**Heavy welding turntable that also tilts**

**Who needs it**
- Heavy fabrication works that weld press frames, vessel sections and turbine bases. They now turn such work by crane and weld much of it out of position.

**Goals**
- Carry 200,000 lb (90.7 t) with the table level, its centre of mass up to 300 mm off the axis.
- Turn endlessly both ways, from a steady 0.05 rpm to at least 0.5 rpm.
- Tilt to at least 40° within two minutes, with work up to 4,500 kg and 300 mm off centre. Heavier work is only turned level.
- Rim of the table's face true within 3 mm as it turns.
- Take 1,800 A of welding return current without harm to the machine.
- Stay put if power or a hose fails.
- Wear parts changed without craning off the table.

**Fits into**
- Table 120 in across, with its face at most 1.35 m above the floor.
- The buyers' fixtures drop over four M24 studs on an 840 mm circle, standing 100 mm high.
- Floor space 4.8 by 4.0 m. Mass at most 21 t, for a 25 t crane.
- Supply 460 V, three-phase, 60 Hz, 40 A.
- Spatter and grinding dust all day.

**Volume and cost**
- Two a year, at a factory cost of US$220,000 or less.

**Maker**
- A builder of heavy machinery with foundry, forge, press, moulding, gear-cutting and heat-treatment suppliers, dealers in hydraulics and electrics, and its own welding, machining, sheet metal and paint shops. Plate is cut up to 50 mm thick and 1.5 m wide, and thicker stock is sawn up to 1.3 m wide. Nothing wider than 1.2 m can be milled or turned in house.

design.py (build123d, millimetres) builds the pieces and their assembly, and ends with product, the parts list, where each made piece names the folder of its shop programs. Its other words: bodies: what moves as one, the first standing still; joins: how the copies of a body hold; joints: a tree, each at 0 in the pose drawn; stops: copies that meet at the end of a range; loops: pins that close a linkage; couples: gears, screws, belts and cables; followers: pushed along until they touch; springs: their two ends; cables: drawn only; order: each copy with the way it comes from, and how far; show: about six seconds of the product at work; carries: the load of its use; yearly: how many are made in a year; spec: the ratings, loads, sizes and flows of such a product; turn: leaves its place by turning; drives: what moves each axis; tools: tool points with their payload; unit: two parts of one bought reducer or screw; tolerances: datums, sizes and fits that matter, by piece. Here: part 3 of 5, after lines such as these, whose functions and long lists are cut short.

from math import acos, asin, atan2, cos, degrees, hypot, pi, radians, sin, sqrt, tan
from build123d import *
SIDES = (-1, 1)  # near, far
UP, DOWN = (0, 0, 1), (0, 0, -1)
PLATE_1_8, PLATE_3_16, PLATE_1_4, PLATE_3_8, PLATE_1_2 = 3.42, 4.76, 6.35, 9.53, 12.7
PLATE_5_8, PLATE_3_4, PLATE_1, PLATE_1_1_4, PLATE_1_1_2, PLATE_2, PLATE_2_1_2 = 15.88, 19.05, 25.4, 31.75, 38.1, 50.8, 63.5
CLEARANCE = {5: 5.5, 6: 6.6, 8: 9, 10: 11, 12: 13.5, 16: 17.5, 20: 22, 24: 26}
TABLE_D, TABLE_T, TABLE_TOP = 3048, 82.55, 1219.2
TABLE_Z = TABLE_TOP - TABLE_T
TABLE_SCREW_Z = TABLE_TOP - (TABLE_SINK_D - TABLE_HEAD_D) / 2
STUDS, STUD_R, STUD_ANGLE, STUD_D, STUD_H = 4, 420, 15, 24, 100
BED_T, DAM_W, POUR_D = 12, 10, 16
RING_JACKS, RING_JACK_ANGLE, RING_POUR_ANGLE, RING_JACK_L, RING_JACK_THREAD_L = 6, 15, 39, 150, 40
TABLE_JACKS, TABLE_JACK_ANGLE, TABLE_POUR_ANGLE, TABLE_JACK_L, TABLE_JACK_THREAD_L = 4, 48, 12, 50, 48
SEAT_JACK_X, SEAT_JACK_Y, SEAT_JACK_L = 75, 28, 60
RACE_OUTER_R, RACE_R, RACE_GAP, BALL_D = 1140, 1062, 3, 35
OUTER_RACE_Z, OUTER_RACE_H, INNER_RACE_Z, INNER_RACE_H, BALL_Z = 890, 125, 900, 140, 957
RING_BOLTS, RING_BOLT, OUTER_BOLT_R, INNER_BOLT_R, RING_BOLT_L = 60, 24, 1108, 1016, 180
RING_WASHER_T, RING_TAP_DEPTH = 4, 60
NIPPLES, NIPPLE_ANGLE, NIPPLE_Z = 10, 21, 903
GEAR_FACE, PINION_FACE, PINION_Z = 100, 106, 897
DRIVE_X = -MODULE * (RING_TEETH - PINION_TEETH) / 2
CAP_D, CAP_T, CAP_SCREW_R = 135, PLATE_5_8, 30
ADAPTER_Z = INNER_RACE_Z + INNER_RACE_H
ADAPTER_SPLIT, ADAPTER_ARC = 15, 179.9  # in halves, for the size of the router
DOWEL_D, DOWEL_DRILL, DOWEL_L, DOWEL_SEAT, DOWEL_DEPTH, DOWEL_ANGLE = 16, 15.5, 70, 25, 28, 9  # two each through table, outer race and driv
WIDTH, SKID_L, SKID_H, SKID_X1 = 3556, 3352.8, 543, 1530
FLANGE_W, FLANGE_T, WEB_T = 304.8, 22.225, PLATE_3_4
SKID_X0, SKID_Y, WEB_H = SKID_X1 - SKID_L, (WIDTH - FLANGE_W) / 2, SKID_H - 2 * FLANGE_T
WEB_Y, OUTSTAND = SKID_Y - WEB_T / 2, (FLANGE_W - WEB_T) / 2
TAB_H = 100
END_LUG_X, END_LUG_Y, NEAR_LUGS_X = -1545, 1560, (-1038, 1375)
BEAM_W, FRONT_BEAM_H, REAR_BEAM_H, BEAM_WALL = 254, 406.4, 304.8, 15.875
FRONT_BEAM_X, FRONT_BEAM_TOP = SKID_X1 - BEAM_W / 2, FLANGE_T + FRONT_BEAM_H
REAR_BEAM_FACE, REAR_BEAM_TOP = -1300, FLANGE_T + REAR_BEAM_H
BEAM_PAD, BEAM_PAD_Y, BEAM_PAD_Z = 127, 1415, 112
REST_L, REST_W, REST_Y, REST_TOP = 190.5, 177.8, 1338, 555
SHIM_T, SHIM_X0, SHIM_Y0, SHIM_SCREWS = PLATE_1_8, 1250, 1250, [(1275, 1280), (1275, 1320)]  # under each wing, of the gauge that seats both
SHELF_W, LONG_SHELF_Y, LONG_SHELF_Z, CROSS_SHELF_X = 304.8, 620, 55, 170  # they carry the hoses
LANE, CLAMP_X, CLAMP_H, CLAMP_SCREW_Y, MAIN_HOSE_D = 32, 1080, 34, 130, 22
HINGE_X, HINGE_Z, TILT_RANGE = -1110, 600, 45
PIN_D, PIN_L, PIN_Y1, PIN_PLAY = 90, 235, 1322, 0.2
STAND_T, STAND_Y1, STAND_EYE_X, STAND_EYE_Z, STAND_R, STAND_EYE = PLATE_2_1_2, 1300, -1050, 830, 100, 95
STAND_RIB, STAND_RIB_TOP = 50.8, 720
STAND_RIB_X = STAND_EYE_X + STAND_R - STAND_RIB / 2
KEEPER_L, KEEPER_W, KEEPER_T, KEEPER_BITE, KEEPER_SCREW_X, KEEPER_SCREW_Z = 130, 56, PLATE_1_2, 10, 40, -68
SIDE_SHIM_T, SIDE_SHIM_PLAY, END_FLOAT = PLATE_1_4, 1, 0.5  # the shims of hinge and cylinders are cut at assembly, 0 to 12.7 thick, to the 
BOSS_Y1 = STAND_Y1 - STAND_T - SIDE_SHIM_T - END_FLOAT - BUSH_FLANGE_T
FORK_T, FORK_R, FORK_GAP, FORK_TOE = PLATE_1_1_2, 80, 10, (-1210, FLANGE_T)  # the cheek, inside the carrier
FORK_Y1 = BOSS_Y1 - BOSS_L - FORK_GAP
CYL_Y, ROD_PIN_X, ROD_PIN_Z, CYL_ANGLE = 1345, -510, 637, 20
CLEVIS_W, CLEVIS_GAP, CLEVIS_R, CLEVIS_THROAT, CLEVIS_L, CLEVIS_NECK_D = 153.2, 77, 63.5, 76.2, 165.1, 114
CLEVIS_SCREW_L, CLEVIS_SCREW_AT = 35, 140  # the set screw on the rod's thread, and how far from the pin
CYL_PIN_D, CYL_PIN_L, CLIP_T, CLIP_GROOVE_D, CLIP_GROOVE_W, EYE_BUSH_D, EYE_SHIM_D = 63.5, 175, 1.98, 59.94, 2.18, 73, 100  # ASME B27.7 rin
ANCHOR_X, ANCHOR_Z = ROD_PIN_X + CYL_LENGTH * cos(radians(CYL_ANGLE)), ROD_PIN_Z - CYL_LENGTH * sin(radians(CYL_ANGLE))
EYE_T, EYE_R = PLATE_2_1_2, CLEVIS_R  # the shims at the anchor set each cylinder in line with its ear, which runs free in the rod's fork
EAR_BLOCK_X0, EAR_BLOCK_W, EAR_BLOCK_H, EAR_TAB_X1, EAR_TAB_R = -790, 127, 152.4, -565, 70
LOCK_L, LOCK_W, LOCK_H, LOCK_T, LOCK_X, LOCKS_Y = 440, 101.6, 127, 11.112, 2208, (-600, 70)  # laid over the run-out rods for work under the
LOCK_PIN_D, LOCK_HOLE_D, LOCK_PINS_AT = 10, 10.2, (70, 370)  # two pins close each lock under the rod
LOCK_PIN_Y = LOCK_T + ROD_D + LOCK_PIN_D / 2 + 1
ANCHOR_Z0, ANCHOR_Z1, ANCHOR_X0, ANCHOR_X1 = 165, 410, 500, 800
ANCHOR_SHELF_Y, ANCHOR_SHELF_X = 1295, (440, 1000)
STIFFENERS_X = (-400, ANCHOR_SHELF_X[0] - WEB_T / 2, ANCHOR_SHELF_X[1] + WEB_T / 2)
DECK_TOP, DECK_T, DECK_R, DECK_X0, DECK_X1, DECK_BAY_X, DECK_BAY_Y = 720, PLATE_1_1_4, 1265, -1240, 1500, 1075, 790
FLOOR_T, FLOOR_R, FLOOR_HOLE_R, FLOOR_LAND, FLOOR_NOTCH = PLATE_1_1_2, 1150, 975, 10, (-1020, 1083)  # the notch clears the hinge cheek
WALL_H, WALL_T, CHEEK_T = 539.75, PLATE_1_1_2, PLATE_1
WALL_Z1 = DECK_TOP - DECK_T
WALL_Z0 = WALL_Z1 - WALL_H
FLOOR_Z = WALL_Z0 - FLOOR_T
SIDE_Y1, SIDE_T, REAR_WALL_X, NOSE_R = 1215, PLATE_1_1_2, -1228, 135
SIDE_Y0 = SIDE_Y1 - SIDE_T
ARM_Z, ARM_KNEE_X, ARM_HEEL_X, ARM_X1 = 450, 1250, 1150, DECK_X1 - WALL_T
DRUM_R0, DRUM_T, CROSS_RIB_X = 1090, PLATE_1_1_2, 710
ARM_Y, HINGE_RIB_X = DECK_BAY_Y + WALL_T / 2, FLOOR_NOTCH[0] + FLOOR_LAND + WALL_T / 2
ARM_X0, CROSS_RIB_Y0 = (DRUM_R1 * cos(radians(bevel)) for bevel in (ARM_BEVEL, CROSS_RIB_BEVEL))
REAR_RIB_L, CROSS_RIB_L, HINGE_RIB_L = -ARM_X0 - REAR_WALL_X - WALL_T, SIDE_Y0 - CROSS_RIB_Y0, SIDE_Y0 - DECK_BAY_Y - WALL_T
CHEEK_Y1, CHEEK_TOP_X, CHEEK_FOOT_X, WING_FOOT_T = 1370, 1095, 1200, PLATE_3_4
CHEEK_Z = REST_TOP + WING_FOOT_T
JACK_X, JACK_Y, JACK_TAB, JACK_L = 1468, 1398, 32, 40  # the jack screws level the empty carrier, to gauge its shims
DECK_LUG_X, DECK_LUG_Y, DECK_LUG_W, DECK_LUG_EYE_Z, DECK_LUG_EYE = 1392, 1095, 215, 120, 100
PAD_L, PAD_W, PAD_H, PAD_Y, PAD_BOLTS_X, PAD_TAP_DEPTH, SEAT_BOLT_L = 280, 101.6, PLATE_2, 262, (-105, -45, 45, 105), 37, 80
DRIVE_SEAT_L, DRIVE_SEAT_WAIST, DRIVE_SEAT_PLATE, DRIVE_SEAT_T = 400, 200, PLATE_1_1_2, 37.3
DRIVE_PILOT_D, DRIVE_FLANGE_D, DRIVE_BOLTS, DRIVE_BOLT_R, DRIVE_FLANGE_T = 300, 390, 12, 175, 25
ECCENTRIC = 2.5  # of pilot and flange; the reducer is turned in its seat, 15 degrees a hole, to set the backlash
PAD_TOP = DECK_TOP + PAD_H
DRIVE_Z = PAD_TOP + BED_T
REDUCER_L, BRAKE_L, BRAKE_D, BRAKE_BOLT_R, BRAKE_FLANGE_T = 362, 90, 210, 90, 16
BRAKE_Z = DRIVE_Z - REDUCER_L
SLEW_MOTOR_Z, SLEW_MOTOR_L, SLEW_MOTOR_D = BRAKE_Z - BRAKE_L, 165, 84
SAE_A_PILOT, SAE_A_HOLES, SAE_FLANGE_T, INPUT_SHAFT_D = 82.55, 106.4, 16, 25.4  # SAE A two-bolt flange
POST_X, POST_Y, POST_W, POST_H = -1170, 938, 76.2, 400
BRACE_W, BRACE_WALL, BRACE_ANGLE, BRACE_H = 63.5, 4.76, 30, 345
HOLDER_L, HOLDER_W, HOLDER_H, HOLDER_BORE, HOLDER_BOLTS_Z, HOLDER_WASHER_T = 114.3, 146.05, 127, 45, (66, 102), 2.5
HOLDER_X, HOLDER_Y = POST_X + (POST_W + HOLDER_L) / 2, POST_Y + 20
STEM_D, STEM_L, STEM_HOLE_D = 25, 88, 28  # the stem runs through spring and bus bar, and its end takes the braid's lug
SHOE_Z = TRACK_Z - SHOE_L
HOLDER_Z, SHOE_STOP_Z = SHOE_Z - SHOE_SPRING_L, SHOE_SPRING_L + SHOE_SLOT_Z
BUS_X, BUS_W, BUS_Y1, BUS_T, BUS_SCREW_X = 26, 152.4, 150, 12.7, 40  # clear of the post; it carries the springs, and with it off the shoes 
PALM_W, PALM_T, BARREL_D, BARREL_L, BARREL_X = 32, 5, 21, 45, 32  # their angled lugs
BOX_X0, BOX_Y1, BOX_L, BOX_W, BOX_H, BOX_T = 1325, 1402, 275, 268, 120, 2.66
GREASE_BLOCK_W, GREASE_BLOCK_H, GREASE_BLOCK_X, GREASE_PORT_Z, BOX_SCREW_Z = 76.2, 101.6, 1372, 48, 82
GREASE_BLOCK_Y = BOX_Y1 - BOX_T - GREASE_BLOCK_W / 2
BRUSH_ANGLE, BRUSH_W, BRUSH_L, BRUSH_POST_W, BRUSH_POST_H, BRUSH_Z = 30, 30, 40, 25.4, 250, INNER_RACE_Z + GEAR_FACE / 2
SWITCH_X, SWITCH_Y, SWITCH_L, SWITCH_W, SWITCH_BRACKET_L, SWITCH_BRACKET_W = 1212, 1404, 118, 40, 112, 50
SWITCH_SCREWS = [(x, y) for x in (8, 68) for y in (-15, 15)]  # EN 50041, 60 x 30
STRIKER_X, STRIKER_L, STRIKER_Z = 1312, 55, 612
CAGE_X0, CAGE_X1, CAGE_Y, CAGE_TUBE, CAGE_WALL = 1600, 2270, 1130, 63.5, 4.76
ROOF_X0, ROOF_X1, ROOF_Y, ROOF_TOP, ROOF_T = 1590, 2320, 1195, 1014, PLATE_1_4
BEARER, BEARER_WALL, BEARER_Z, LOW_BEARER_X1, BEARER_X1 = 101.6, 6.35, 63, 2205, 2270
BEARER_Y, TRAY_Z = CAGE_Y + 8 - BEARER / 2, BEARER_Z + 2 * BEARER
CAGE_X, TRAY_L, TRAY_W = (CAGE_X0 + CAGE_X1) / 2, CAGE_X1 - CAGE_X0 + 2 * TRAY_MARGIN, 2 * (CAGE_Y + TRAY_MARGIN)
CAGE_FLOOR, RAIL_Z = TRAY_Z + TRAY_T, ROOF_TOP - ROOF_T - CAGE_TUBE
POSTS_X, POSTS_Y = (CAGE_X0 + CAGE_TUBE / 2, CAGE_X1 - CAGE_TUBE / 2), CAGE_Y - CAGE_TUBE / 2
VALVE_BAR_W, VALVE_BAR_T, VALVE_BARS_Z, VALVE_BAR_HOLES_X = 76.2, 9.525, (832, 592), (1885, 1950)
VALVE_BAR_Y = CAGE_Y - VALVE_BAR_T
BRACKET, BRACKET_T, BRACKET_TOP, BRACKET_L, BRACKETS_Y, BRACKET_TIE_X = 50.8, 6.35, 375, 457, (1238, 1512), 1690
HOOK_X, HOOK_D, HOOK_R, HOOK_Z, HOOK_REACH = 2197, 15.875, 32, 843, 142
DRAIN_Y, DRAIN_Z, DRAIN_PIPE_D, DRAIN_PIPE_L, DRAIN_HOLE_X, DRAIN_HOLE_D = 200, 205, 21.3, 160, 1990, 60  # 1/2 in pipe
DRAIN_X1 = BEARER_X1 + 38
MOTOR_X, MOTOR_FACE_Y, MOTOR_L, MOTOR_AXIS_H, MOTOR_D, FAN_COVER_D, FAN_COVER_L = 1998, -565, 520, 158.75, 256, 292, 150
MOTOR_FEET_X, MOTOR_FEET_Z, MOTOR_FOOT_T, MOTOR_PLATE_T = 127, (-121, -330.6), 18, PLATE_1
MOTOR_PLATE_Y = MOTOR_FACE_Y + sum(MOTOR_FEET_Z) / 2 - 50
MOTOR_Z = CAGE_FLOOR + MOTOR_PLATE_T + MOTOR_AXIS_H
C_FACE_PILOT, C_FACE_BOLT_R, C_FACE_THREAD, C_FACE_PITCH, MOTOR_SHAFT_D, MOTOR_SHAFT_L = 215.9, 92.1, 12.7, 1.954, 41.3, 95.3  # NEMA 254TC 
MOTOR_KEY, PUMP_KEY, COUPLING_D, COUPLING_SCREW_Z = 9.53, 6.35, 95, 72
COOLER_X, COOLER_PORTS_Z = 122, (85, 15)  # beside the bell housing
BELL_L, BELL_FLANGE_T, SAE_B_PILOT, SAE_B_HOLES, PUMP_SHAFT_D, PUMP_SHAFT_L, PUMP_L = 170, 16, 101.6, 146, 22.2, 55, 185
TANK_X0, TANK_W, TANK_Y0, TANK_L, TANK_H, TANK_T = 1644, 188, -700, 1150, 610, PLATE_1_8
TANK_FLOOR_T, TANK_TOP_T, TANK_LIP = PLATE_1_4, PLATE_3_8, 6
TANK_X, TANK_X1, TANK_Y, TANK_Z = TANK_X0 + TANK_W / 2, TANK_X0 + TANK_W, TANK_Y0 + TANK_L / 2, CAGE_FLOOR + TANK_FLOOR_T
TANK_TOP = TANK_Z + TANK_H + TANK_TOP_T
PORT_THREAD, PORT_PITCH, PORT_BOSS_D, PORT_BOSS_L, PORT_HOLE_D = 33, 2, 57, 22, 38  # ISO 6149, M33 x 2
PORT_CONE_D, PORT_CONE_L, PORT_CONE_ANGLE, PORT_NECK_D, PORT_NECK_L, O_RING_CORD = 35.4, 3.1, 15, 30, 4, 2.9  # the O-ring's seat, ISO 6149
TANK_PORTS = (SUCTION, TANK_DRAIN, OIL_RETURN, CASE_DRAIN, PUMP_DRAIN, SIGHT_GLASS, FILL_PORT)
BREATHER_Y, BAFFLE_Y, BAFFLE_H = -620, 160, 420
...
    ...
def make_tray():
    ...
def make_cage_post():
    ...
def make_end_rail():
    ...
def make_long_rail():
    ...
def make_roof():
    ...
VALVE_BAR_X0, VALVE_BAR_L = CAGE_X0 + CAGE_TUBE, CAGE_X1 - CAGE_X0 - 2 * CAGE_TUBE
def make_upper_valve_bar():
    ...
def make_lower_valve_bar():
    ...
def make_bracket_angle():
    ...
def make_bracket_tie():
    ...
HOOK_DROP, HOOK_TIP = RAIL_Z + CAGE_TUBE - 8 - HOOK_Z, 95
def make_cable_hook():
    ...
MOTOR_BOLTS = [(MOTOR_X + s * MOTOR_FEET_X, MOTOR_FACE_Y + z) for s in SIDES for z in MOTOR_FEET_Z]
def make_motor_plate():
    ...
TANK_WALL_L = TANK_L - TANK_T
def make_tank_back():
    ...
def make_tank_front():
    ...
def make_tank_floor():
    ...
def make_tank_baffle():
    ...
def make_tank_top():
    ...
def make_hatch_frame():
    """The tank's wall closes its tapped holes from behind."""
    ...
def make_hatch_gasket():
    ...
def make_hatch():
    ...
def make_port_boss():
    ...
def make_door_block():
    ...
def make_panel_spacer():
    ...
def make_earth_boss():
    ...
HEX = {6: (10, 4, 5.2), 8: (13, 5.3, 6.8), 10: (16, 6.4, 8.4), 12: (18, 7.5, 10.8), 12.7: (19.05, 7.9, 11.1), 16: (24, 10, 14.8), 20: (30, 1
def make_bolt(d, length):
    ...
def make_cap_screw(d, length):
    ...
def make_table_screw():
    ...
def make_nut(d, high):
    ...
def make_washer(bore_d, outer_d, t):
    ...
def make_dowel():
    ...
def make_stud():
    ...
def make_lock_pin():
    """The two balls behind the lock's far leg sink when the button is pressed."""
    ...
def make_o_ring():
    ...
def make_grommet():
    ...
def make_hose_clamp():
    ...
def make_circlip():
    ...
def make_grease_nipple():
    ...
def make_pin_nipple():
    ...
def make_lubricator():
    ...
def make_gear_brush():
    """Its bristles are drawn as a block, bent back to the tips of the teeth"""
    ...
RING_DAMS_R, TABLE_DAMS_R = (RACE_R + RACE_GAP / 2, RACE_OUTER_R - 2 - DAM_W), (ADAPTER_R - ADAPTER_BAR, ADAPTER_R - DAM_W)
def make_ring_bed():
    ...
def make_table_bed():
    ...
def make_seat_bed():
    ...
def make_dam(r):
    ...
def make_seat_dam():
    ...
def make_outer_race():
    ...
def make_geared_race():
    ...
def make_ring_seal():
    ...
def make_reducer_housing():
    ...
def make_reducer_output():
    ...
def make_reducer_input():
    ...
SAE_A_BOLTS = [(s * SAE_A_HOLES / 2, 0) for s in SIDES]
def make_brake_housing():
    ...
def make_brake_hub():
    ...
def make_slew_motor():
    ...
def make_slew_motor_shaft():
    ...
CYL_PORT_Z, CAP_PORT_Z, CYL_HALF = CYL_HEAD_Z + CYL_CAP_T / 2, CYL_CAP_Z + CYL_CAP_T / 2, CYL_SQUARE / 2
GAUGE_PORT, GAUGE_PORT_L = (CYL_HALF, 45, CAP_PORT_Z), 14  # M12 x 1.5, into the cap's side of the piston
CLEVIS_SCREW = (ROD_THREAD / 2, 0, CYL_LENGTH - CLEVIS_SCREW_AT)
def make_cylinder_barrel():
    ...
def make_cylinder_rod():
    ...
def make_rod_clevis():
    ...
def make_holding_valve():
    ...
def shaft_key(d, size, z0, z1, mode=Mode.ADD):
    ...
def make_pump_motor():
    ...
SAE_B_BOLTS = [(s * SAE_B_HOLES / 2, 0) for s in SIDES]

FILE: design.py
def make_bell_housing():
    with BuildPart() as p:
        rod(MOTOR_D - 12, 0, 6 + BELL_FLANGE_T)
        rod(145, 0, BELL_L)
        with BuildSketch(Plane.XY.offset(BELL_L)):
            SlotOverall(SAE_B_HOLES + 34, 90)
        extrude(amount=-26)
        block(-COOLER_X + 40, -60, -40, 40, 35, BELL_L - 35)
        block(-COOLER_X - 38, -COOLER_X + 40, -110, 110, 25, BELL_L - 8)
        rod(26, BELL_L - 8, BELL_L + 20, [(-COOLER_X, y) for y in COOLER_PORTS_Z])
        bore(C_FACE_PILOT + 0.1, 0, 6)
        bore(120, 0, BELL_L - 26)
        bore(SAE_B_PILOT, 0, BELL_L)
        bore(CLEARANCE[12], 0, 6 + BELL_FLANGE_T, around(C_FACE_BOLT_R, 4, 45))
        bore(12, BELL_L - 26, BELL_L, SAE_B_BOLTS)
    return p.part


def make_coupling():
    """Both hubs and the spider as one"""
    with BuildPart() as p:
        rod(COUPLING_D, 50, BELL_L - 14)
        bore(MOTOR_SHAFT_D, 0, MOTOR_SHAFT_L)
        bore(PUMP_SHAFT_D, 0, BELL_L)
        shaft_key(MOTOR_SHAFT_D, MOTOR_KEY, 0, MOTOR_SHAFT_L, Mode.SUBTRACT)
        shaft_key(PUMP_SHAFT_D, PUMP_KEY, MOTOR_SHAFT_L, BELL_L, Mode.SUBTRACT)
        cross_rod(8, (0, 0, COUPLING_SCREW_Z), (0, 1, 0), COUPLING_D, Mode.SUBTRACT)
    return p.part


def make_set_screw(d, length):
    with BuildPart() as p:
        rod(d, -length, 0)
        hexagon(d / 2, -0.6 * d, 0, Mode.SUBTRACT)
    return p.part


def make_pump():
    with BuildPart() as p:
        with BuildSketch():
            SlotOverall(SAE_B_HOLES + 30, 80)
            Circle(62)
            circles(SAE_B_BOLTS, CLEARANCE[12])
        extrude(amount=SAE_FLANGE_T)
        with BuildSketch(Plane.XY.offset(SAE_FLANGE_T)):
            RectangleRounded(112, 150, 30)
        extrude(amount=PUMP_L - SAE_FLANGE_T)
        block(-25, 25, 70, 115, 90, 170)  # load-sensing, pressure and power control
        rod(SAE_B_PILOT - 0.1, -9, 0)
        rod(PUMP_SHAFT_D, -PUMP_SHAFT_L, -9)
        shaft_key(PUMP_SHAFT_D, PUMP_KEY, -PUMP_SHAFT_L, -18)
    return p.part


def port_fitting(length=18):
    """The threaded end, the O-ring's neck and the hexagon of a part that screws into an M33 x 2 port."""
    rod(PORT_THREAD, -length, -PORT_NECK_L)
    rod(PORT_NECK_D, -PORT_NECK_L, 0)
    hexagon(41, 0, 13)


def make_hose_adaptor():
    with BuildPart() as p:
        port_fitting()
        rod(28, 13, ADAPTOR_L)
        bore(16, -18, ADAPTOR_L)
    return p.part


def make_suction_strainer():
    with BuildPart() as p:
        port_fitting(PORT_BOSS_L)
        rod(34, 13, ADAPTOR_L)
        rod(30, -165, -PORT_BOSS_L)
        bore(25, -160, ADAPTOR_L)
        with Locations(*[(0, 0, z) for z in (-60, -95, -130)]):  # windows under the gauze
            Box(40, 14, 28, mode=Mode.SUBTRACT)
    return p.part


def make_sight_glass():
    with BuildPart() as p:
        port_fitting()
        bore(26, 9, 13)
    return p.part


def make_fill_coupling():
    with BuildPart() as p:
        port_fitting()
        add(turned((0, 13), (15, 13), (15, 32), (13, 34), (13, 38), (15, 40), (15, 58, 2), (0, 58)))
        bore(16, -18, 50)
    return p.part


def make_breather():
    with BuildPart() as p:
        port_fitting()
        add(turned((0, 13), (36, 13), (36, 50, 10), (0, 50)))
        bore(20, -18, 30)
        cross_rod(8, (-40, 0, 22), (1, 0, 0), 80, Mode.SUBTRACT)
    return p.part


MANIFOLD_HALF = MANIFOLD_W / 2
VALVE_SCREWS = [(x + u, v) for x in STATIONS_X for u, v in D03_HOLES]
HOSE_PORTS = [(x, y) for x in (1725, 1765, 1805, 1845) for y in (-18, 18)]  # under the manifold: the two cylinders, the slew motor, supply and return


def make_manifold():
    with BuildPart() as p:
        block(0, MANIFOLD_L, -MANIFOLD_HALF, MANIFOLD_HALF, -MANIFOLD_HALF, MANIFOLD_HALF)
        rod(24, -MANIFOLD_HALF - ADAPTOR_L, -MANIFOLD_HALF, [(x - MANIFOLD_X0, y) for x, y in HOSE_PORTS])
        cross_rod(26, (MANIFOLD_L, 0, 0), (1, 0, 0), 45)  # relief valve
        for x in VALVE_BAR_HOLES_X:
            cross_rod(10, (x - MANIFOLD_X0, MANIFOLD_HALF, 0), (0, -1, 0), 20, Mode.SUBTRACT)
        for x, z in VALVE_SCREWS:
            cross_rod(5, (x - MANIFOLD_X0, -MANIFOLD_HALF, z), (0, 1, 0), 12, Mode.SUBTRACT)
        bore(20, -MANIFOLD_HALF, 18 - MANIFOLD_HALF, [(FILTER_X - MANIFOLD_X0, 0)])
        bore(12, MANIFOLD_HALF - 14, MANIFOLD_HALF, [(GAUGE_X - MANIFOLD_X0, 0)])
    return p.part


SOLENOID_L = 68


def solenoid_valve(ends):
    with BuildPart() as p:
        block(-23, 23, -35, 35, 0, D03_H)
        for s in ends:
            cross_rod(40, (0, s * 35, D03_H / 2 + 1), (0, s, 0), SOLENOID_L)
            block(-14, 14, *sorted((s * 50, s * 80)), D03_H - 4, D03_H + 32)  # DIN 43650 plug
        bore(CLEARANCE[5], 0, D03_H, D03_HOLES)
    return p.part


def make_directional_valve():
    return solenoid_valve(SIDES)


def make_tilt_valve():
    return solenoid_valve(SIDES)


def make_compensator():
    with BuildPart() as p:
        block(-23, 23, -45, 45, 0, COMPENSATOR_H)
        bore(CLEARANCE[5], 0, COMPENSATOR_H, D03_HOLES)
    return p.part


def make_flow_valve():
    return solenoid_valve((-1,))


def make_return_filter():
    with BuildPart() as p:
        rod(20, -14, 0)
        add(turned((0, 0), (36, 0), (36, 140, 12), (0, 140)))
    return p.part


def make_pressure_gauge():
    with BuildPart() as p:
        rod(12, -11, 0)
        hexagon(14, 0, 12)
        cross_rod(50, (0, -14, 35), (0, 1, 0), 28)
    return p.part


PLUG_W, OVERLOAD_PLUG_Z = 28, 46


def make_overload_switch():
    with BuildPart() as p:
        rod(12, -11, 0)
        hexagon(24, 0, 12)
        rod(24, 12, OVERLOAD_PLUG_Z)
        with Locations((0, 0, OVERLOAD_PLUG_Z)):
            Box(PLUG_W, PLUG_W, PLUG_W)  # DIN 43650 plug
    return p.part


DRAIN_THREAD, DRAIN_PITCH, DRAIN_THREAD_L = 20.96, 1.814, 13  # G1/2


def make_drain_pipe():
    with BuildPart() as p:
        rod(DRAIN_PIPE_D, -DRAIN_PIPE_L, -DRAIN_THREAD_L)
        rod(DRAIN_THREAD, -DRAIN_THREAD_L, 0)
        bore(15, -DRAIN_PIPE_L, 0)
    return p.part


def make_drain_valve():
    """Shut, with its ball and stem drawn as fixed"""
    with BuildPart() as p:
        hexagon(27, -DRAIN_THREAD_L, 52)
        rod(36, 4, 36)
        block(-4, 4, -36, -28, 16, 24)
        cross_rod(16, (0, -36, 20), (0, -1, 0), 5)
        cross_rod(16, (0, 0, 20), (0, -1, 0), 28)
        bore(DRAIN_THREAD, -DRAIN_THREAD_L, 0)
        bore(14, 0, 4)
        bore(14, 36, 52)
    return p.part


def make_drain_handle():
    with BuildPart() as p:
        block(-13, 13, -36, -28, 6, 80)
        block(-4, 4, -36, -28, 16, 24, Mode.SUBTRACT)
    return p.part

# Bought: controls
def panel_unit(name):
    """A switchgear block on its foot, with a row of terminals above and below."""
    w, h, d = PANEL_UNITS[name][1]
    with BuildPart() as p:
        block(-w / 2 - 2 * UNIT_TAB, w / 2 + 2 * UNIT_TAB, -12, 12, 0, UNIT_FOOT_T)
        block(-w / 2, w / 2, -h / 2, h / 2, 0, 0.65 * d)
        block(-w / 2, w / 2, -0.3 * h, 0.3 * h, 0, d)
        bore(CLEARANCE[5], 0, UNIT_FOOT_T, [(s * (w / 2 + UNIT_TAB), 0) for s in SIDES])
    return p.part


SHAFT_SQUARE, CAM_D, CAM_Z0, CAM_Z1, CAM_LUG, KNOB_COLLAR_D, BEZEL_T = 8, 24, 20, 40, 18, 50, 18


def make_disconnect():
    with BuildPart() as p:
        add(panel_unit("Disconnect switch"))
        bore(CAM_D + 0.1, CAM_Z0 - 0.1, CAM_Z1 + 0.1)
        block(-2.05, CAM_LUG + 2, -2.05, CAM_LUG + 2, CAM_Z0 - 0.1, CAM_Z1 + 0.1, Mode.SUBTRACT)
        bore(1.5 * SHAFT_SQUARE, CAM_Z1, PANEL_DEPTH)
    return p.part


def make_disconnect_shaft():
    a = SHAFT_SQUARE / 2
    with BuildPart() as p:
        rod(CAM_D, CAM_Z0, CAM_Z1)
        block(0, CAM_LUG, -2, 2, CAM_Z0, CAM_Z1)
        block(-a, a, -a, a, CAM_Z1, PANEL_DEPTH - UNIT_DEPTH)
    return p.part


def make_disconnect_bezel():
    with BuildPart() as p:
        block(-32, 32, -48, 48, -BEZEL_T, 0)
        bore(DISCONNECT_HOLE - 0.9, -BEZEL_T, 0)
        bore(KNOB_COLLAR_D + 0.1, -12.1, -5.9)
        bore(5, -10, 0, [(0, s * DISCONNECT_SCREW_V) for s in SIDES])
    return p.part


def make_disconnect_handle():
    """It slides off the switch's shaft with the door."""
    socket = SHAFT_SQUARE / 2 + 0.05
    with BuildPart() as p:
        rod(DISCONNECT_HOLE - 1, -BEZEL_T, 10)
        rod(KNOB_COLLAR_D, -12, -6)
        block(-6, 6, -20, 20, 10, 26)
        block(-socket, socket, -socket, socket, -BEZEL_T, -1, Mode.SUBTRACT)
    return p.part


def make_earth_lug():
    with BuildPart() as p:
        rod(12, 0, LUG_T)
        block(0, LUG_L / 2 + 1, -2.5, 2.5, 0, LUG_T)
        cross_rod(6, (LUG_L / 2, 0, LUG_T / 2), (1, 0, 0), LUG_L / 2)
        bore(6.4, 0, LUG_T)
    return p.part


def make_braid_lug():
    """Its palm lies on z = 0, and its barrel stands up from the palm's end."""
    with BuildPart() as p:
        with BuildSketch():
            Circle(PALM_W / 2)
            outline((0, -PALM_W / 2), (BARREL_X + BARREL_D / 2, -PALM_W / 2, 8), (BARREL_X + BARREL_D / 2, PALM_W / 2, 8), (0, PALM_W / 2))
            circles([(0, 0)], 13)
        extrude(amount=PALM_T)
        rod(BARREL_D, PALM_T, BARREL_L, [(BARREL_X, 0)])
    return p.part


def make_cable_gland():
    with BuildPart() as p:
        rod(GLAND_D, -11, 0)
        hexagon(32, 0, 6)
        add(turned((0, 6), (15, 6), (15, 28, 4), (0, 28)))
        bore(GLAND_BORE, -11, 28)
    return p.part


def make_gland_nut():
    with BuildPart() as p:
        hexagon(32, 0, 6)
        bore(GLAND_D, 0, 6)
    return p.part


def make_level_switch():
    with BuildPart() as p:
        block(0, SWITCH_L, -SWITCH_W / 2, SWITCH_W / 2, 0, 22)
        block(SWITCH_L - SWITCH_W, SWITCH_L, -SWITCH_W / 2, SWITCH_W / 2, 22, SWITCH_W)
        bore(CLEARANCE[5], 0, 22, SWITCH_SCREWS)
    return p.part


def make_horn():
    """Its cable enters from below."""
    with BuildPart() as p:
        block(-60, 60, -25, 25, 0, HORN_FOOT_T)
        add(turned((0, 0), (34, 0), (34, 45), (40, 70), (36, 70), (20, 50), (0, 50)))
        cross_rod(18, (0, 0, HORN_INLET_Z), (0, 1, 0), HORN_INLET_Y)
        bore(CLEARANCE[6], 0, HORN_FOOT_T, HORN_SCREWS)
    return p.part


def make_pendant():
    with BuildPart() as p:
        with BuildSketch():
            RectangleRounded(PENDANT_W, PENDANT_D, 8)
        extrude(amount=PENDANT_H)
        rod(24, PENDANT_H, PENDANT_H + 25)
    return p.part


def make_button(d, high):
    return turned((0, 0), (BUTTON_D / 2, 0), (BUTTON_D / 2, high / 2), (d / 2 + 1, high / 2), (d / 2 + 1, high, 3), (0, high))


# Places
def pointing(origin, way, x_dir=None):
    """Puts a piece's z along way."""
    return Plane(origin, x_dir=x_dir, z_dir=way).location


def along(x, y, z):
    """A plate upright, along the skids."""
    return pointing((x, y, z), (0, -1, 0), (1, 0, 0))


def across(x, y, z, s=1):
    """A plate upright, across the skids, with its x toward side s."""
    return pointing((x, y, z), (s, 0, 0), (0, s, 0))


def lying(x, y, z, s=1):
    """A plate lying, with its y toward side s."""
    return pointing((x, y, z), (0, 0, s), (1, 0, 0))


def lengthwise(x, y, z):
    """A bar from x toward the cage, lying flat."""
    return pointing((x, y, z), (1, 0, 0), (0, 1, 0))


def on_panel(u, v, depth):
    """In the enclosure, depth from its back."""
    return across(PANEL_X0 + depth, PANEL_Y + u, PANEL_Z + v)


CYL_WAY = (-cos(radians(CYL_ANGLE)), 0, sin(radians(CYL_ANGLE)))
CYL_TOP = (sin(radians(CYL_ANGLE)), 0, cos(radians(CYL_ANGLE)))
CYLINDERS = [pointing((ANCHOR_X, s * CYL_Y, ANCHOR_Z), CYL_WAY, CYL_TOP) for s in SIDES]
HOLDING_VALVE_AT = pointing((CYL_HALF, 0, CYL_PORT_Z), (1, 0, 0), (0, 0, -1))
OVERLOAD_SWITCH_AT = pointing(GAUGE_PORT, (1, 0, 0), DOWN)
CYL_PINS = [(x, s * CYL_Y, z) for x, z in ((ANCHOR_X, ANCHOR_Z), (ROD_PIN_X, ROD_PIN_Z)) for s in SIDES]
MOTOR_AT = pointing((MOTOR_X, MOTOR_FACE_Y, MOTOR_Z), (0, 1, 0), (-1, 0, 0))
REDUCER_AT = Location((DRIVE_X, 0, DRIVE_Z), (0, 0, 180))
ON_PADS = [pointing((DRIVE_X, s * PAD_Y - ECCENTRIC, PAD_TOP), UP, (s, 0, 0)) for s in SIDES]
ON_SEAT, ON_ADAPTER = (Location((0, 0, z - BED_T)) for z in (OUTER_RACE_Z, TABLE_Z))
SLEW_MOTOR_AT = Location((DRIVE_X, 0, SLEW_MOTOR_Z))
BRACE_WAY = (0, sin(radians(BRACE_ANGLE)), cos(radians(BRACE_ANGLE)))
BRACE_FOOT = (POST_X, POST_Y - POST_W / 2 - BRACE_L * BRACE_WAY[1], DECK_TOP)
HOLDER_AT, SHOES_AT = Location((HOLDER_X, HOLDER_Y, HOLDER_Z)), [(HOLDER_X + x, HOLDER_Y + y) for x, y in SHOES]
BRAID_LUGS = [*[pointing((x, y, SHOE_Z - STEM_L), DOWN, (0, s, 0)) for (x, y), (_, s) in zip(SHOES_AT, SHOE_STOPS)],
              *[HOLDER_AT * pointing((x, y, -BUS_T), DOWN, (0, 1, 0)) for x, y in BUS_LEADS]]
ON_PALM = Location((0, 0, PALM_T))
BRUSH_POST_AT = Rotation(0, 0, BRUSH_ANGLE) * Location((RING_TIP_R - BRUSH_L - BRUSH_POST_W / 2, 0, DECK_TOP))
GREASE_BLOCK_AT = Location((GREASE_BLOCK_X, GREASE_BLOCK_Y, DECK_TOP))
LOCKS_AT = [along(LOCK_X, y, CAGE_FLOOR) for y in LOCKS_Y]
PORTS_AT = [across(TANK_X1, y, z) for y, z in TANK_PORTS] + [Location((TANK_X, BREATHER_Y, TANK_TOP))]
ON_BOSS, HATCH_X = Location((0, 0, PORT_BOSS_L)), TANK_X1 + HATCH_FRAME_T
UNIT_DEPTH = PANEL_T + SPACER_L + BACK_PLATE_T
EARTH_LUGS = [on_panel(*EARTH_AT, EARTH_DEPTH), on_panel(*EARTH_AT, EARTH_DEPTH + LUG_T) * Rotation(0, 0, 180), on_panel(*DOOR_EARTH_AT, DOOR_EARTH_DEPTH) * Rotation(0, 180, 0)]
BEARERS_Z = (BEARER_Z + BEARER / 2, TRAY_Z - BEARER / 2)
VALVE_FACE_Y = MANIFOLD_Y - MANIFOLD_HALF
TILT_FACE_Y = VALVE_FACE_Y - COMPENSATOR_H
DRAIN_AT = across(DRAIN_X1, DRAIN_Y, DRAIN_Z) * Rotation(0, 0, -90)
PENDANT_FACE_Y, PENDANT_TOP = PENDANT_Y + PENDANT_D / 2, (PENDANT_X, PENDANT_Y, PENDANT_Z + PENDANT_H + 25)

if __name__ == "__main__":
    flange, web, tab, stiffener, closer, skid_lug = make_skid_flange(), make_skid_web(), make_skid_tab(), make_skid_stiffener(), make_skid_closer(), make_skid_lug()
    rest_block, stand, stand_rib, gusset, shelf, anchor = make_rest_block(), make_hinge_stand(), make_stand_rib(), make_stand_gusset(), make_anchor_shelf(), make_anchor_eye()
    hinge_pin, keeper, boss, bush, eye_bush, cylinder_pin = make_hinge_pin(), make_keeper(), make_hinge_boss(), make_hinge_bush(), make_eye_bush(), make_cylinder_pin()
    deck, floor, drum, side, hinge_rib, arm_end = make_deck_half(), make_floor_half(), make_drum_half(), make_side_plate(), make_hinge_rib(), make_arm_end()
    rear_rib, cross_rib, cheek, foot, ear, ear_block, deck_lug = make_rear_rib(), make_cross_rib(), make_wing_cheek(), make_wing_foot(), make_ear(), make_ear_block(), make_deck_lug()
    hinge_cheek, adapter, shoe, spring, stud, dowel = make_hinge_cheek(), make_adapter_half(), make_return_shoe(), make_shoe_spring(), make_stud(), make_dowel()
    lower_bearer, upper_bearer, bearer_cap, post, end_rail, long_rail = make_lower_bearer(), make_upper_bearer(), make_bearer_cap(), make_cage_post(), make_end_rail(), make_long_rail()
    bracket, port_boss, door_block, spacer = make_bracket_angle(), make_port_boss(), make_door_block(), make_panel_spacer()
    barrel, piston_rod, rod_clevis, holding_valve, circlip, nipple = make_cylinder_barrel(), make_cylinder_rod(), make_rod_clevis(), make_holding_valve(), make_circlip(), make_grease_nipple()
    adaptor, o_ring, gland, gland_nut, button = make_hose_adaptor(), make_o_ring(), make_cable_gland(), make_gland_nut(), make_button(BUTTON_D, 12)
    ring_bolt, ring_washer, table_screw = make_bolt(RING_BOLT, RING_BOLT_L), make_washer(25, 44, RING_WASHER_T), make_table_screw()
    m20, m16, m12_long, m12, m10 = make_bolt(20, JACK_L), make_bolt(16, 55), make_bolt(12, 40), make_bolt(12, 30), make_bolt(10, 25)
    lock_nut, lead_nut, m10_long, m8, m8_long = make_nut(20, 10), make_nut(12, HEX[12][2]), make_bolt(10, 30), make_bolt(8, 16), make_bolt(8, 45)
    m6, m5_long, m5, m5_short, flange_screw = make_cap_screw(6, 16), make_cap_screw(5, 50), make_cap_screw(5, 30), make_cap_screw(5, 10), make_cap_screw(12, 35)
    m12_short, earth_screw, m8_medium, bell_bolt = make_bolt(12, 25), make_cap_screw(6, 12), make_bolt(8, 20), make_bolt(C_FACE_THREAD, 38.1)
    anchor_web, shim, pin_nipple, rod_lock, lock_pin, earth_boss = make_anchor_web(), make_rest_shim(), make_pin_nipple(), make_rod_lock(), make_lock_pin(), make_earth_boss()
    earth_lug, earth_washer, bus_screw, stack_screw = make_earth_lug(), make_washer(6.4, 11, LOCK_WASHER_T), make_bolt(10, 45), make_cap_screw(5, 90)
    holder_bolt, holder_washer, braid_lug = make_bolt(10, 140), make_washer(10.5, 30, HOLDER_WASHER_T), make_braid_lug()
    hinge_shim, eye_shim, clevis_screw, overload_switch = make_hinge_shim(), make_eye_shim(), make_set_screw(12, CLEVIS_SCREW_L), make_overload_switch()
    drive_pad, seat_dam, seat_bed, seat_bolt = make_drive_pad(), make_seat_dam(), make_seat_bed(), make_bolt(20, SEAT_BOLT_L)
    seat_jack, ring_jack, table_jack = make_bolt(12, SEAT_JACK_L), make_bolt(16, RING_JACK_L), make_set_screw(20, TABLE_JACK_L)

    assembly = Compound(children=[
        *[lengthwise(SKID_X0, s * SKID_Y, z) * flange for z in (FLANGE_T / 2, SKID_H - FLANGE_T / 2) for s in SIDES],  # Skid flange
        *[along(SKID_X0 + SKID_L / 2, s * SKID_Y, SKID_H / 2) * web for s in SIDES],  # Skid web
        *[across(SKID_X0 + WEB_T / 2, s * (WIDTH - OUTSTAND) / 2, SKID_H - FLANGE_T - TAB_H / 2) * tab for s in SIDES],  # Skid tab
        *[across(x, s * WEB_Y, FLANGE_T, -s) * stiffener for s in SIDES for x in STIFFENERS_X],  # Skid stiffener
        *[across(SKID_X1 - 2 * BEAM_WALL - WEB_T / 2, s * (WEB_Y - OUTSTAND / 2), (FRONT_BEAM_TOP + SKID_H - FLANGE_T) / 2) * closer for s in SIDES],  # Skid closer
        *[across(END_LUG_X, s * END_LUG_Y, SKID_H) * skid_lug for s in SIDES],  # Skid lug
        *[along(x, -SKID_Y, SKID_H) * skid_lug for x in NEAR_LUGS_X],  # Skid lug
        along(FRONT_BEAM_X, WEB_Y, FLANGE_T + FRONT_BEAM_H / 2) * make_front_beam(),  # Front beam-1
        along(REAR_BEAM_FACE - BEAM_W / 2, WEB_Y, FLANGE_T + REAR_BEAM_H / 2) * make_rear_beam(),  # Rear beam-1
        across(SKID_X1 + WEB_T / 2, BEAM_PAD_Y, BEAM_PAD_Z + 8) * make_beam_pad(),  # Beam pad-1
        *[Location((FRONT_BEAM_X, s * REST_Y, FRONT_BEAM_TOP)) * rest_block for s in SIDES],  # Rest block
        lengthwise(REAR_BEAM_FACE, LONG_SHELF_Y, LONG_SHELF_Z + PLATE_1_2 / 2) * make_long_hose_shelf(),  # Long hose shelf-1
        Location((CLAMP_X, LONG_SHELF_Y, LONG_SHELF_Z + PLATE_1_2)) * make_hose_clamp(),  # Hose clamp-1
        *[Location((CLAMP_X, LONG_SHELF_Y + s * CLAMP_SCREW_Y, LONG_SHELF_Z + PLATE_1_2 + CLAMP_H)) * m8_long for s in SIDES],  # Clamp bolt
        along(CROSS_SHELF_X, WEB_Y - OUTSTAND / 2, FLANGE_T + PLATE_1_2 / 2) * make_cross_hose_shelf(),  # Cross hose shelf-1
        *[along(HINGE_X, s * (STAND_Y1 - STAND_T / 2), HINGE_Z) * stand for s in SIDES],  # Hinge stand
        *[along(HINGE_X, s * (FORK_Y1 - FORK_T / 2), HINGE_Z) * hinge_cheek for s in SIDES],  # Hinge cheek
        *[Location((STAND_RIB_X, s * (STAND_Y1 + STAND_RIB / 2), FLANGE_T)) * stand_rib for s in SIDES],  # Stand rib
        *[across(STAND_RIB_X, s * (WEB_Y + STAND_Y1 + STAND_RIB) / 2, FLANGE_T + FRONT_BEAM_H / 2) * gusset for s in SIDES],  # Stand gusset
        *[lying(ANCHOR_X0, s * ANCHOR_SHELF_Y, z, s) * shelf for z in (ANCHOR_Z0 - PLATE_1 / 2, ANCHOR_Z1 + PLATE_1 / 2) for s in SIDES],  # Anchor shelf
        *[along(ANCHOR_X, s * CYL_Y, ANCHOR_Z) * anchor for s in SIDES],  # Anchor eye
        *[across((ANCHOR_X0 + ANCHOR_X1) / 2, s * (WEB_Y + ANCHOR_WEB_Y) / 2, (ANCHOR_Z0 + ANCHOR_Z1) / 2) * anchor_web for s in SIDES],  # Anchor web
        *[pointing((HINGE_X, s * (PIN_Y1 - PIN_L), HINGE_Z), (0, s, 0), (-s, 0, 0)) * hinge_pin for s in SIDES],  # Hinge pin
        *[along(HINGE_X, s * (STAND_Y1 - STAND_T - SIDE_SHIM_T / 2), HINGE_Z) * hinge_shim for s in SIDES],  # Hinge shim
        *[pointing((HINGE_X, s * PIN_Y1, HINGE_Z), (0, s, 0)) * pin_nipple for s in SIDES],  # Pin nipple
        *[along(HINGE_X, s * (STAND_Y1 + KEEPER_T / 2), HINGE_Z) * keeper for s in SIDES],  # Keeper
        *[pointing((HINGE_X + u * KEEPER_SCREW_X, s * (STAND_Y1 + KEEPER_T), HINGE_Z + KEEPER_SCREW_Z), (0, s, 0)) * m12 for s in SIDES for u in SIDES],  # Keeper bolt
        lying(SWITCH_X, SWITCH_Y, REST_TOP - PLATE_1_2 / 2) * make_switch_bracket(),  # Switch bracket-1
        Location((SWITCH_X, SWITCH_Y, REST_TOP)) * make_level_switch(),  # Level switch-1
        *[Location((SWITCH_X + x, SWITCH_Y + y, REST_TOP + 22)) * m5 for x, y in SWITCH_SCREWS],  # Switch screw

        *[place * barrel for place in CYLINDERS],  # Cylinder barrel
        *[place * piston_rod for place in CYLINDERS],  # Cylinder rod
        *[place * rod_clevis for place in CYLINDERS],  # Rod clevis
        *[place * Location(CLEVIS_SCREW) * across(CLEVIS_SCREW_L, 0, 0) * clevis_screw for place in CYLINDERS],  # Clevis screw
        *[place * HOLDING_VALVE_AT * holding_valve for place in CYLINDERS],  # Holding valve
        *[place * OVERLOAD_SWITCH_AT * overload_switch for place in CYLINDERS],  # Overload switch
        *[along(x, y + s * (EYE_T + SIDE_SHIM_T) / 2, z) * eye_shim for x, y, z in CYL_PINS[:2] for s in SIDES],  # Eye shim
        *[along(x, y + EYE_T / 2, z) * eye_bush for x, y, z in CYL_PINS],  # Eye bush
        *[pointing(at, (0, s, 0), (-s, 0, 0)) * cylinder_pin for at, s in zip(CYL_PINS, 2 * SIDES)],  # Cylinder pin
        *[pointing((x, y + s * CYL_PIN_L / 2, z), (0, s, 0)) * nipple for (x, y, z), s in zip(CYL_PINS, 2 * SIDES)],  # Clevis nipple
        *[pointing((x, y + s * CLEVIS_W / 2, z), (0, s, 0), (s, 0, 0)) * circlip for x, y, z in CYL_PINS for s in SIDES],  # Circlip

        *[lying(0, 0, DECK_TOP - DECK_T / 2, s) * deck for s in SIDES],  # Deck half
        *[lying(0, 0, FLOOR_Z + FLOOR_T / 2, s) * floor for s in SIDES],  # Floor half
        *[Location((0, 0, WALL_Z0), (0, 0, turn)) * drum for turn in (180, 0)],  # Drum half
        *[along(HINGE_X, s * (SIDE_Y1 - SIDE_T / 2), HINGE_Z) * side for s in SIDES],  # Side plate
        across(REAR_WALL_X + WALL_T / 2, 0, WALL_Z) * make_rear_wall(),  # Rear wall-1
        along(ARM_X0, -ARM_Y, WALL_Z) * make_arm_plate(),  # Arm plate-1
        pointing((ARM_X0, ARM_Y, WALL_Z), (0, 1, 0), (1, 0, 0)) * make_far_arm_plate(),  # Far arm plate-1
        *[across(DECK_X1 - WALL_T / 2, s * DECK_BAY_Y, ARM_Z, s) * arm_end for s in SIDES],  # Arm end
        *[pointing((-ARM_X0, s * ARM_Y, WALL_Z), (0, s, 0), (-1, 0, 0)) * rear_rib for s in SIDES],  # Rear rib
        *[pointing((u * CROSS_RIB_X, s * CROSS_RIB_Y0, WALL_Z), (u, 0, 0), (0, s, 0)) * cross_rib for s in SIDES for u in SIDES],  # Cross rib
        *[across(HINGE_RIB_X, s * (SIDE_Y0 - HINGE_RIB_L / 2), WALL_Z) * hinge_rib for s in SIDES],  # Hinge rib
        *[along(ARM_X1, s * (CHEEK_Y1 - CHEEK_T / 2), CHEEK_Z) * cheek for s in SIDES],  # Wing cheek
        *[lying(JACK_X, s * JACK_Y, REST_TOP + WING_FOOT_T / 2, s) * foot for s in SIDES],  # Wing foot
        *[lying(JACK_X, s * JACK_Y, REST_TOP - SHIM_T / 2, s) * shim for s in SIDES],  # Rest shim
        *[pointing((x, s * y, REST_TOP - SHIM_T), DOWN) * m8 for s in SIDES for x, y in SHIM_SCREWS],  # Shim bolt
        *[Location((JACK_X, s * JACK_Y, REST_TOP - SHIM_T + JACK_L)) * m20 for s in SIDES],  # Jack screw
        *[Location((JACK_X, s * JACK_Y, CHEEK_Z)) * lock_nut for s in SIDES],  # Jack nut
        pointing((STRIKER_X, CHEEK_Y1, STRIKER_Z), (0, 1, 0), (1, 0, 0)) * make_striker(),  # Striker-1
        *[along(ROD_PIN_X, s * CYL_Y, ROD_PIN_Z) * ear for s in SIDES],  # Ear
        *[pointing((EAR_BLOCK_X0 + EAR_BLOCK_W / 2, s * SIDE_Y1, WALL_Z1 - EAR_BLOCK_H / 2), (0, s, 0), (1, 0, 0)) * ear_block for s in SIDES],  # Ear block
        *[pointing((HINGE_X, s * BOSS_Y1, HINGE_Z), (0, -s, 0)) * boss for s in SIDES],  # Hinge boss
        *[pointing((HINGE_X, s * BOSS_Y1, HINGE_Z), (0, -s, 0)) * bush for s in SIDES],  # Hinge bush
        *[along(DECK_LUG_X, s * DECK_LUG_Y, DECK_TOP) * deck_lug for s in SIDES],  # Deck lug
        Location((0, 0, DECK_TOP)) * make_ring_seat(),  # Ring seat-1
        *[Location((DRIVE_X, s * PAD_Y - ECCENTRIC, DECK_TOP)) * drive_pad for s in SIDES],  # Drive pad
        *[place * seat_dam for place in ON_PADS],  # Seat dam
        *[place * seat_bed for place in ON_PADS],  # Seat bed
        *[Location((DRIVE_X + x, y - ECCENTRIC, PAD_TOP + SEAT_JACK_L)) * seat_jack for x, y in SEAT_JACKS],  # Seat jack screw
        lying(DRIVE_X, -ECCENTRIC, DRIVE_Z + DRIVE_SEAT_T / 2) * make_drive_seat(),  # Drive seat-1
        *[Location((DRIVE_X + x, y - ECCENTRIC, DRIVE_Z + DRIVE_SEAT_T)) * seat_bolt for x, y in SEAT_BOLTS],  # Seat bolt

        REDUCER_AT * make_reducer_housing(),  # Reducer housing-1
        REDUCER_AT * make_reducer_output(),  # Reducer output-1
        REDUCER_AT * make_reducer_input(),  # Reducer input-1
        *[pointing((DRIVE_X + x, y - ECCENTRIC, DRIVE_Z - DRIVE_FLANGE_T), DOWN) * m16 for x, y in DRIVE_HOLES],  # Reducer bolt
        Location((DRIVE_X, 0, BRAKE_Z)) * make_brake_housing(),  # Brake housing-1
        Location((DRIVE_X, 0, BRAKE_Z)) * make_brake_hub(),  # Brake hub-1
        *[pointing((DRIVE_X + x, y, BRAKE_Z - BRAKE_FLANGE_T), DOWN) * m10_long for x, y in around(BRAKE_BOLT_R, 6, 30)],  # Brake bolt
        SLEW_MOTOR_AT * make_slew_motor(),  # Slew motor-1
        SLEW_MOTOR_AT * make_slew_motor_shaft(),  # Slew motor shaft-1

        *[pointing((DRIVE_X + x, y, SLEW_MOTOR_Z - SAE_FLANGE_T), DOWN) * flange_screw for x, y in SAE_A_BOLTS],  # Slew motor screw
        Location((DRIVE_X, 0, PINION_Z), (0, 0, 180)) * make_pinion(),  # Pinion-1
        Location((DRIVE_X, 0, PINION_Z + PINION_FACE + CAP_T / 2), (0, 0, 180)) * make_pinion_cap(),  # Pinion cap-1
        *[Location((DRIVE_X + x, y, PINION_Z + PINION_FACE + CAP_T)) * m12_long for x, y in around(CAP_SCREW_R, 3, 180)],  # Cap bolt

        *[Location((x, y, TABLE_Z - BED_T - DOWEL_SEAT)) * dowel for x, y in TABLE_DOWELS],  # Dowel
        *[Location((x, y, OUTER_RACE_Z - BED_T - DOWEL_SEAT)) * dowel for x, y in RACE_DOWELS],  # Dowel
        *[Location((DRIVE_X + x, y - ECCENTRIC, PAD_TOP - DOWEL_SEAT)) * dowel for x, y in SEAT_DOWELS],  # Dowel
        ON_SEAT * make_dam(RING_DAMS_R[0]),  # Inner ring dam-1
        ON_SEAT * make_dam(RING_DAMS_R[1]),  # Outer ring dam-1
        ON_SEAT * make_ring_bed(),  # Ring bed-1
        *[ON_SEAT * Location((x, y, RING_JACK_L)) * ring_jack for x, y in RACE_JACKS],  # Ring jack screw
        Location((0, 0, OUTER_RACE_Z)) * make_outer_race(),  # Slewing ring outer race-1
        Location((0, 0, INNER_RACE_Z)) * make_geared_race(),  # Slewing ring geared race-1
        Location((0, 0, OUTER_RACE_Z + OUTER_RACE_H)) * make_ring_seal(),  # Slewing ring seal-1
        *[pointing((x * RACE_OUTER_R, y * RACE_OUTER_R, NIPPLE_Z), (x, y, 0), (-y, x, 0)) * nipple for x, y in around(1, NIPPLES, NIPPLE_ANGLE)],  # Grease nipple
        *[Location((x, y, OUTER_RACE_Z + OUTER_RACE_H)) * ring_washer for x, y in around(OUTER_BOLT_R, RING_BOLTS)],  # Outer washer
        *[Location((x, y, OUTER_RACE_Z + OUTER_RACE_H + RING_WASHER_T)) * ring_bolt for x, y in around(OUTER_BOLT_R, RING_BOLTS)],  # Outer bolt
        *[Location((0, 0, ADAPTER_Z), (0, 0, ADAPTER_SPLIT + turn)) * adapter for turn in (180, 0)],  # Adapter half
        *[pointing((x, y, INNER_RACE_Z), DOWN) * ring_washer for x, y in around(INNER_BOLT_R, RING_BOLTS)],  # Inner washer
        *[pointing((x, y, INNER_RACE_Z - RING_WASHER_T), DOWN) * ring_bolt for x, y in around(INNER_BOLT_R, RING_BOLTS)],  # Inner bolt
        ON_ADAPTER * make_dam(TABLE_DAMS_R[0]),  # Inner table dam-1
        ON_ADAPTER * make_dam(TABLE_DAMS_R[1]),  # Outer table dam-1
        ON_ADAPTER * make_table_bed(),  # Table bed-1
        *[ON_ADAPTER * Location((x, y, TABLE_JACK_L)) * table_jack for x, y in TABLE_JACK_HOLES],  # Table jack screw
        Location((0, 0, TABLE_Z)) * make_table(),  # Table-1
        *[Location((x, y, TABLE_SCREW_Z)) * table_screw for x, y in TABLE_HOLES],  # Table screw
        *[Location((x, y, TABLE_TOP)) * stud for x, y in around(STUD_R, STUDS, STUD_ANGLE)],  # Stud

        Location((POST_X, POST_Y, DECK_TOP)) * make_return_post(),  # Return post-1
        pointing(BRACE_FOOT, BRACE_WAY, (0, BRACE_WAY[2], -BRACE_WAY[1])) * make_post_brace(),  # Post brace-1
        HOLDER_AT * make_shoe_holder(),  # Shoe holder-1
        *[HOLDER_AT * across(HOLDER_L / 2, 0, z) * holder_washer for z in HOLDER_BOLTS_Z],  # Holder washer
        *[HOLDER_AT * across(HOLDER_L / 2 + HOLDER_WASHER_T, 0, z) * holder_bolt for z in HOLDER_BOLTS_Z],  # Holder bolt
        *[Location((x, y, HOLDER_Z)) * spring for x, y in SHOES_AT],  # Shoe spring
        *[pointing((x, y, SHOE_Z), UP, (0, -s, 0)) * shoe for (x, y), (_, s) in zip(SHOES_AT, SHOE_STOPS)],  # Return shoe
        *[HOLDER_AT * pointing(start, (0, s, 0)) * m8_medium for start, s in SHOE_STOPS],  # Shoe stop bolt
        *[place * braid_lug for place in BRAID_LUGS],  # Braid lug
        *[place * ON_PALM * m12_short for place in BRAID_LUGS[:4]],  # Braid bolt
        HOLDER_AT * Location((0, 0, -BUS_T / 2)) * make_bus_bar(),  # Bus bar-1
        *[HOLDER_AT * pointing((x, y, -BUS_T), DOWN) * bus_screw for x, y in BUS_SCREWS],  # Bus screw
        *[place * ON_PALM * m12_long for place in BRAID_LUGS[4:]],  # Bus bolt
        *[HOLDER_AT * Location((x, y, 0)) * lead_nut for x, y in BUS_LEADS],  # Work lead nut

        GREASE_BLOCK_AT * make_grease_block(),  # Grease block-1
        GREASE_BLOCK_AT * across(*GREASE_PORTS[0][0]) * make_lubricator(),  # Lubricator-1
        lying(BOX_X0 + BOX_L / 2, BOX_Y1 - BOX_W / 2, DECK_TOP + BOX_H, -1) * make_lubricator_cover(),  # Lubricator cover-1
        pointing((GREASE_BLOCK_X, BOX_Y1, DECK_TOP + BOX_SCREW_Z), (0, 1, 0)) * m8,  # Cover bolt-1
        BRUSH_POST_AT * make_brush_post(),  # Brush post-1
        BRUSH_POST_AT * pointing(BRUSH_PORT, (1, 0, 0), UP) * make_gear_brush(),  # Gear brush-1

        *[lengthwise(SKID_X1, s * BEARER_Y, BEARERS_Z[0]) * lower_bearer for s in SIDES],  # Lower bearer
        *[lengthwise(SKID_X1, s * BEARER_Y, BEARERS_Z[1]) * upper_bearer for s in SIDES],  # Upper bearer
        along(TANK_X, CROSS_BEARER_L / 2, BEARERS_Z[1]) * make_inner_bearer(),  # Inner bearer-1
        along(BEARER_X1 - BEARER / 2, CROSS_BEARER_L / 2, BEARERS_Z[1]) * make_outer_bearer(),  # Outer bearer-1
        *[across(x + PLATE_3_16 / 2, s * BEARER_Y, z) * bearer_cap for x, z in zip((LOW_BEARER_X1, BEARER_X1), BEARERS_Z) for s in SIDES],  # Bearer cap
        Location((CAGE_X, 0, TRAY_Z)) * make_tray(),  # Tray-1
        Location((DRAIN_HOLE_X, DRAIN_Y, TRAY_Z)) * make_grommet(),  # Grommet-1
        *[place * rod_lock for place in LOCKS_AT],  # Rod lock
        *[place * pointing((LOCK_W / 2, LOCK_PIN_Y, z), (1, 0, 0), (0, 1, 0)) * lock_pin for place in LOCKS_AT for z in LOCK_PINS_AT],  # Lock pin
        *[Location((x, s * POSTS_Y, CAGE_FLOOR)) * post for s in SIDES for x in POSTS_X],  # Cage post
        *[lengthwise(CAGE_X0, s * POSTS_Y, RAIL_Z + CAGE_TUBE / 2) * end_rail for s in SIDES],  # End rail
        *[along(x, CAGE_Y - CAGE_TUBE, RAIL_Z + CAGE_TUBE / 2) * long_rail for x in POSTS_X],  # Long rail
        lying((ROOF_X0 + ROOF_X1) / 2, 0, ROOF_TOP - ROOF_T / 2) * make_roof(),  # Roof-1
        pointing((VALVE_BAR_X0, VALVE_BAR_Y + VALVE_BAR_T / 2, VALVE_BARS_Z[0]), (1, 0, 0), UP) * make_upper_valve_bar(),  # Upper valve bar-1
        pointing((VALVE_BAR_X0, VALVE_BAR_Y + VALVE_BAR_T / 2, VALVE_BARS_Z[1]), (1, 0, 0), UP) * make_lower_valve_bar(),  # Lower valve bar-1
        *[pointing((SKID_X1, y, BRACKET_TOP), (1, 0, 0), (0, -1, 0)) * bracket for y in BRACKETS_Y],  # Bracket angle
        pointing((BRACKET_TIE_X, BRACKETS_Y[1] - BRACKET, BRACKET_TOP), (0, -1, 0), (-1, 0, 0)) * make_bracket_tie(),  # Bracket tie-1
        Location((HOOK_X, CAGE_Y + HOOK_D / 2, HOOK_Z + HOOK_DROP)) * make_cable_hook(),  # Cable hook-1

        lying(MOTOR_X, MOTOR_PLATE_Y, CAGE_FLOOR + MOTOR_PLATE_T / 2) * make_motor_plate(),  # Motor plate-1
        MOTOR_AT * make_pump_motor(),  # Pump motor-1
        *[Location((x, y, MOTOR_Z - MOTOR_AXIS_H + MOTOR_FOOT_T)) * m12_long for x, y in MOTOR_BOLTS],  # Motor bolt
        MOTOR_AT * make_coupling(),  # Coupling-1
        MOTOR_AT * pointing((0, (MOTOR_SHAFT_D + MOTOR_KEY) / 2 + 20, COUPLING_SCREW_Z), (0, 1, 0)) * make_set_screw(8, 20),  # Coupling screw-1
        MOTOR_AT * make_bell_housing(),  # Bell housing-1
        *[MOTOR_AT * Location((x, y, 6 + BELL_FLANGE_T)) * bell_bolt for x, y in around(C_FACE_BOLT_R, 4, 45)],  # Bell bolt
        MOTOR_AT * Location((0, 0, BELL_L)) * make_pump(),  # Pump-1
        *[MOTOR_AT * Location((x, y, BELL_L + SAE_FLANGE_T)) * flange_screw for x, y in SAE_B_BOLTS],  # Pump screw
        lying(TANK_X, TANK_Y, CAGE_FLOOR + TANK_FLOOR_T / 2) * make_tank_floor(),  # Tank floor-1
        across(TANK_X1, TANK_Y0 + TANK_WALL_L, TANK_Z, -1) * make_tank_front(),  # Tank front-1
        across(TANK_X0, TANK_Y0 + TANK_T, TANK_Z) * make_tank_back(),  # Tank back-1
        along(TANK_X, BAFFLE_Y, TANK_Z) * make_tank_baffle(),  # Tank baffle-1
        lying(TANK_X, TANK_Y, TANK_TOP - TANK_TOP_T / 2) * make_tank_top(),  # Tank top-1
        across(HATCH_X - HATCH_FRAME_T / 2, HATCH_Y, HATCH_Z) * make_hatch_frame(),  # Hatch frame-1
        across(HATCH_X + GASKET_T / 2, HATCH_Y, HATCH_Z) * make_hatch_gasket(),  # Hatch gasket-1
        across(HATCH_X + GASKET_GAP + PLATE_1_4 / 2, HATCH_Y, HATCH_Z) * make_hatch(),  # Hatch-1
        *[across(HATCH_X + GASKET_GAP + PLATE_1_4, HATCH_Y + y, HATCH_Z + z) * m8_medium for y, z in HATCH_SCREWS],  # Hatch bolt
        *[place * port_boss for place in PORTS_AT],  # Port boss
        PORTS_AT[0] * ON_BOSS * make_suction_strainer(),  # Suction strainer-1
        *[place * ON_BOSS * adaptor for place in PORTS_AT[1:5]],  # Hose adaptor
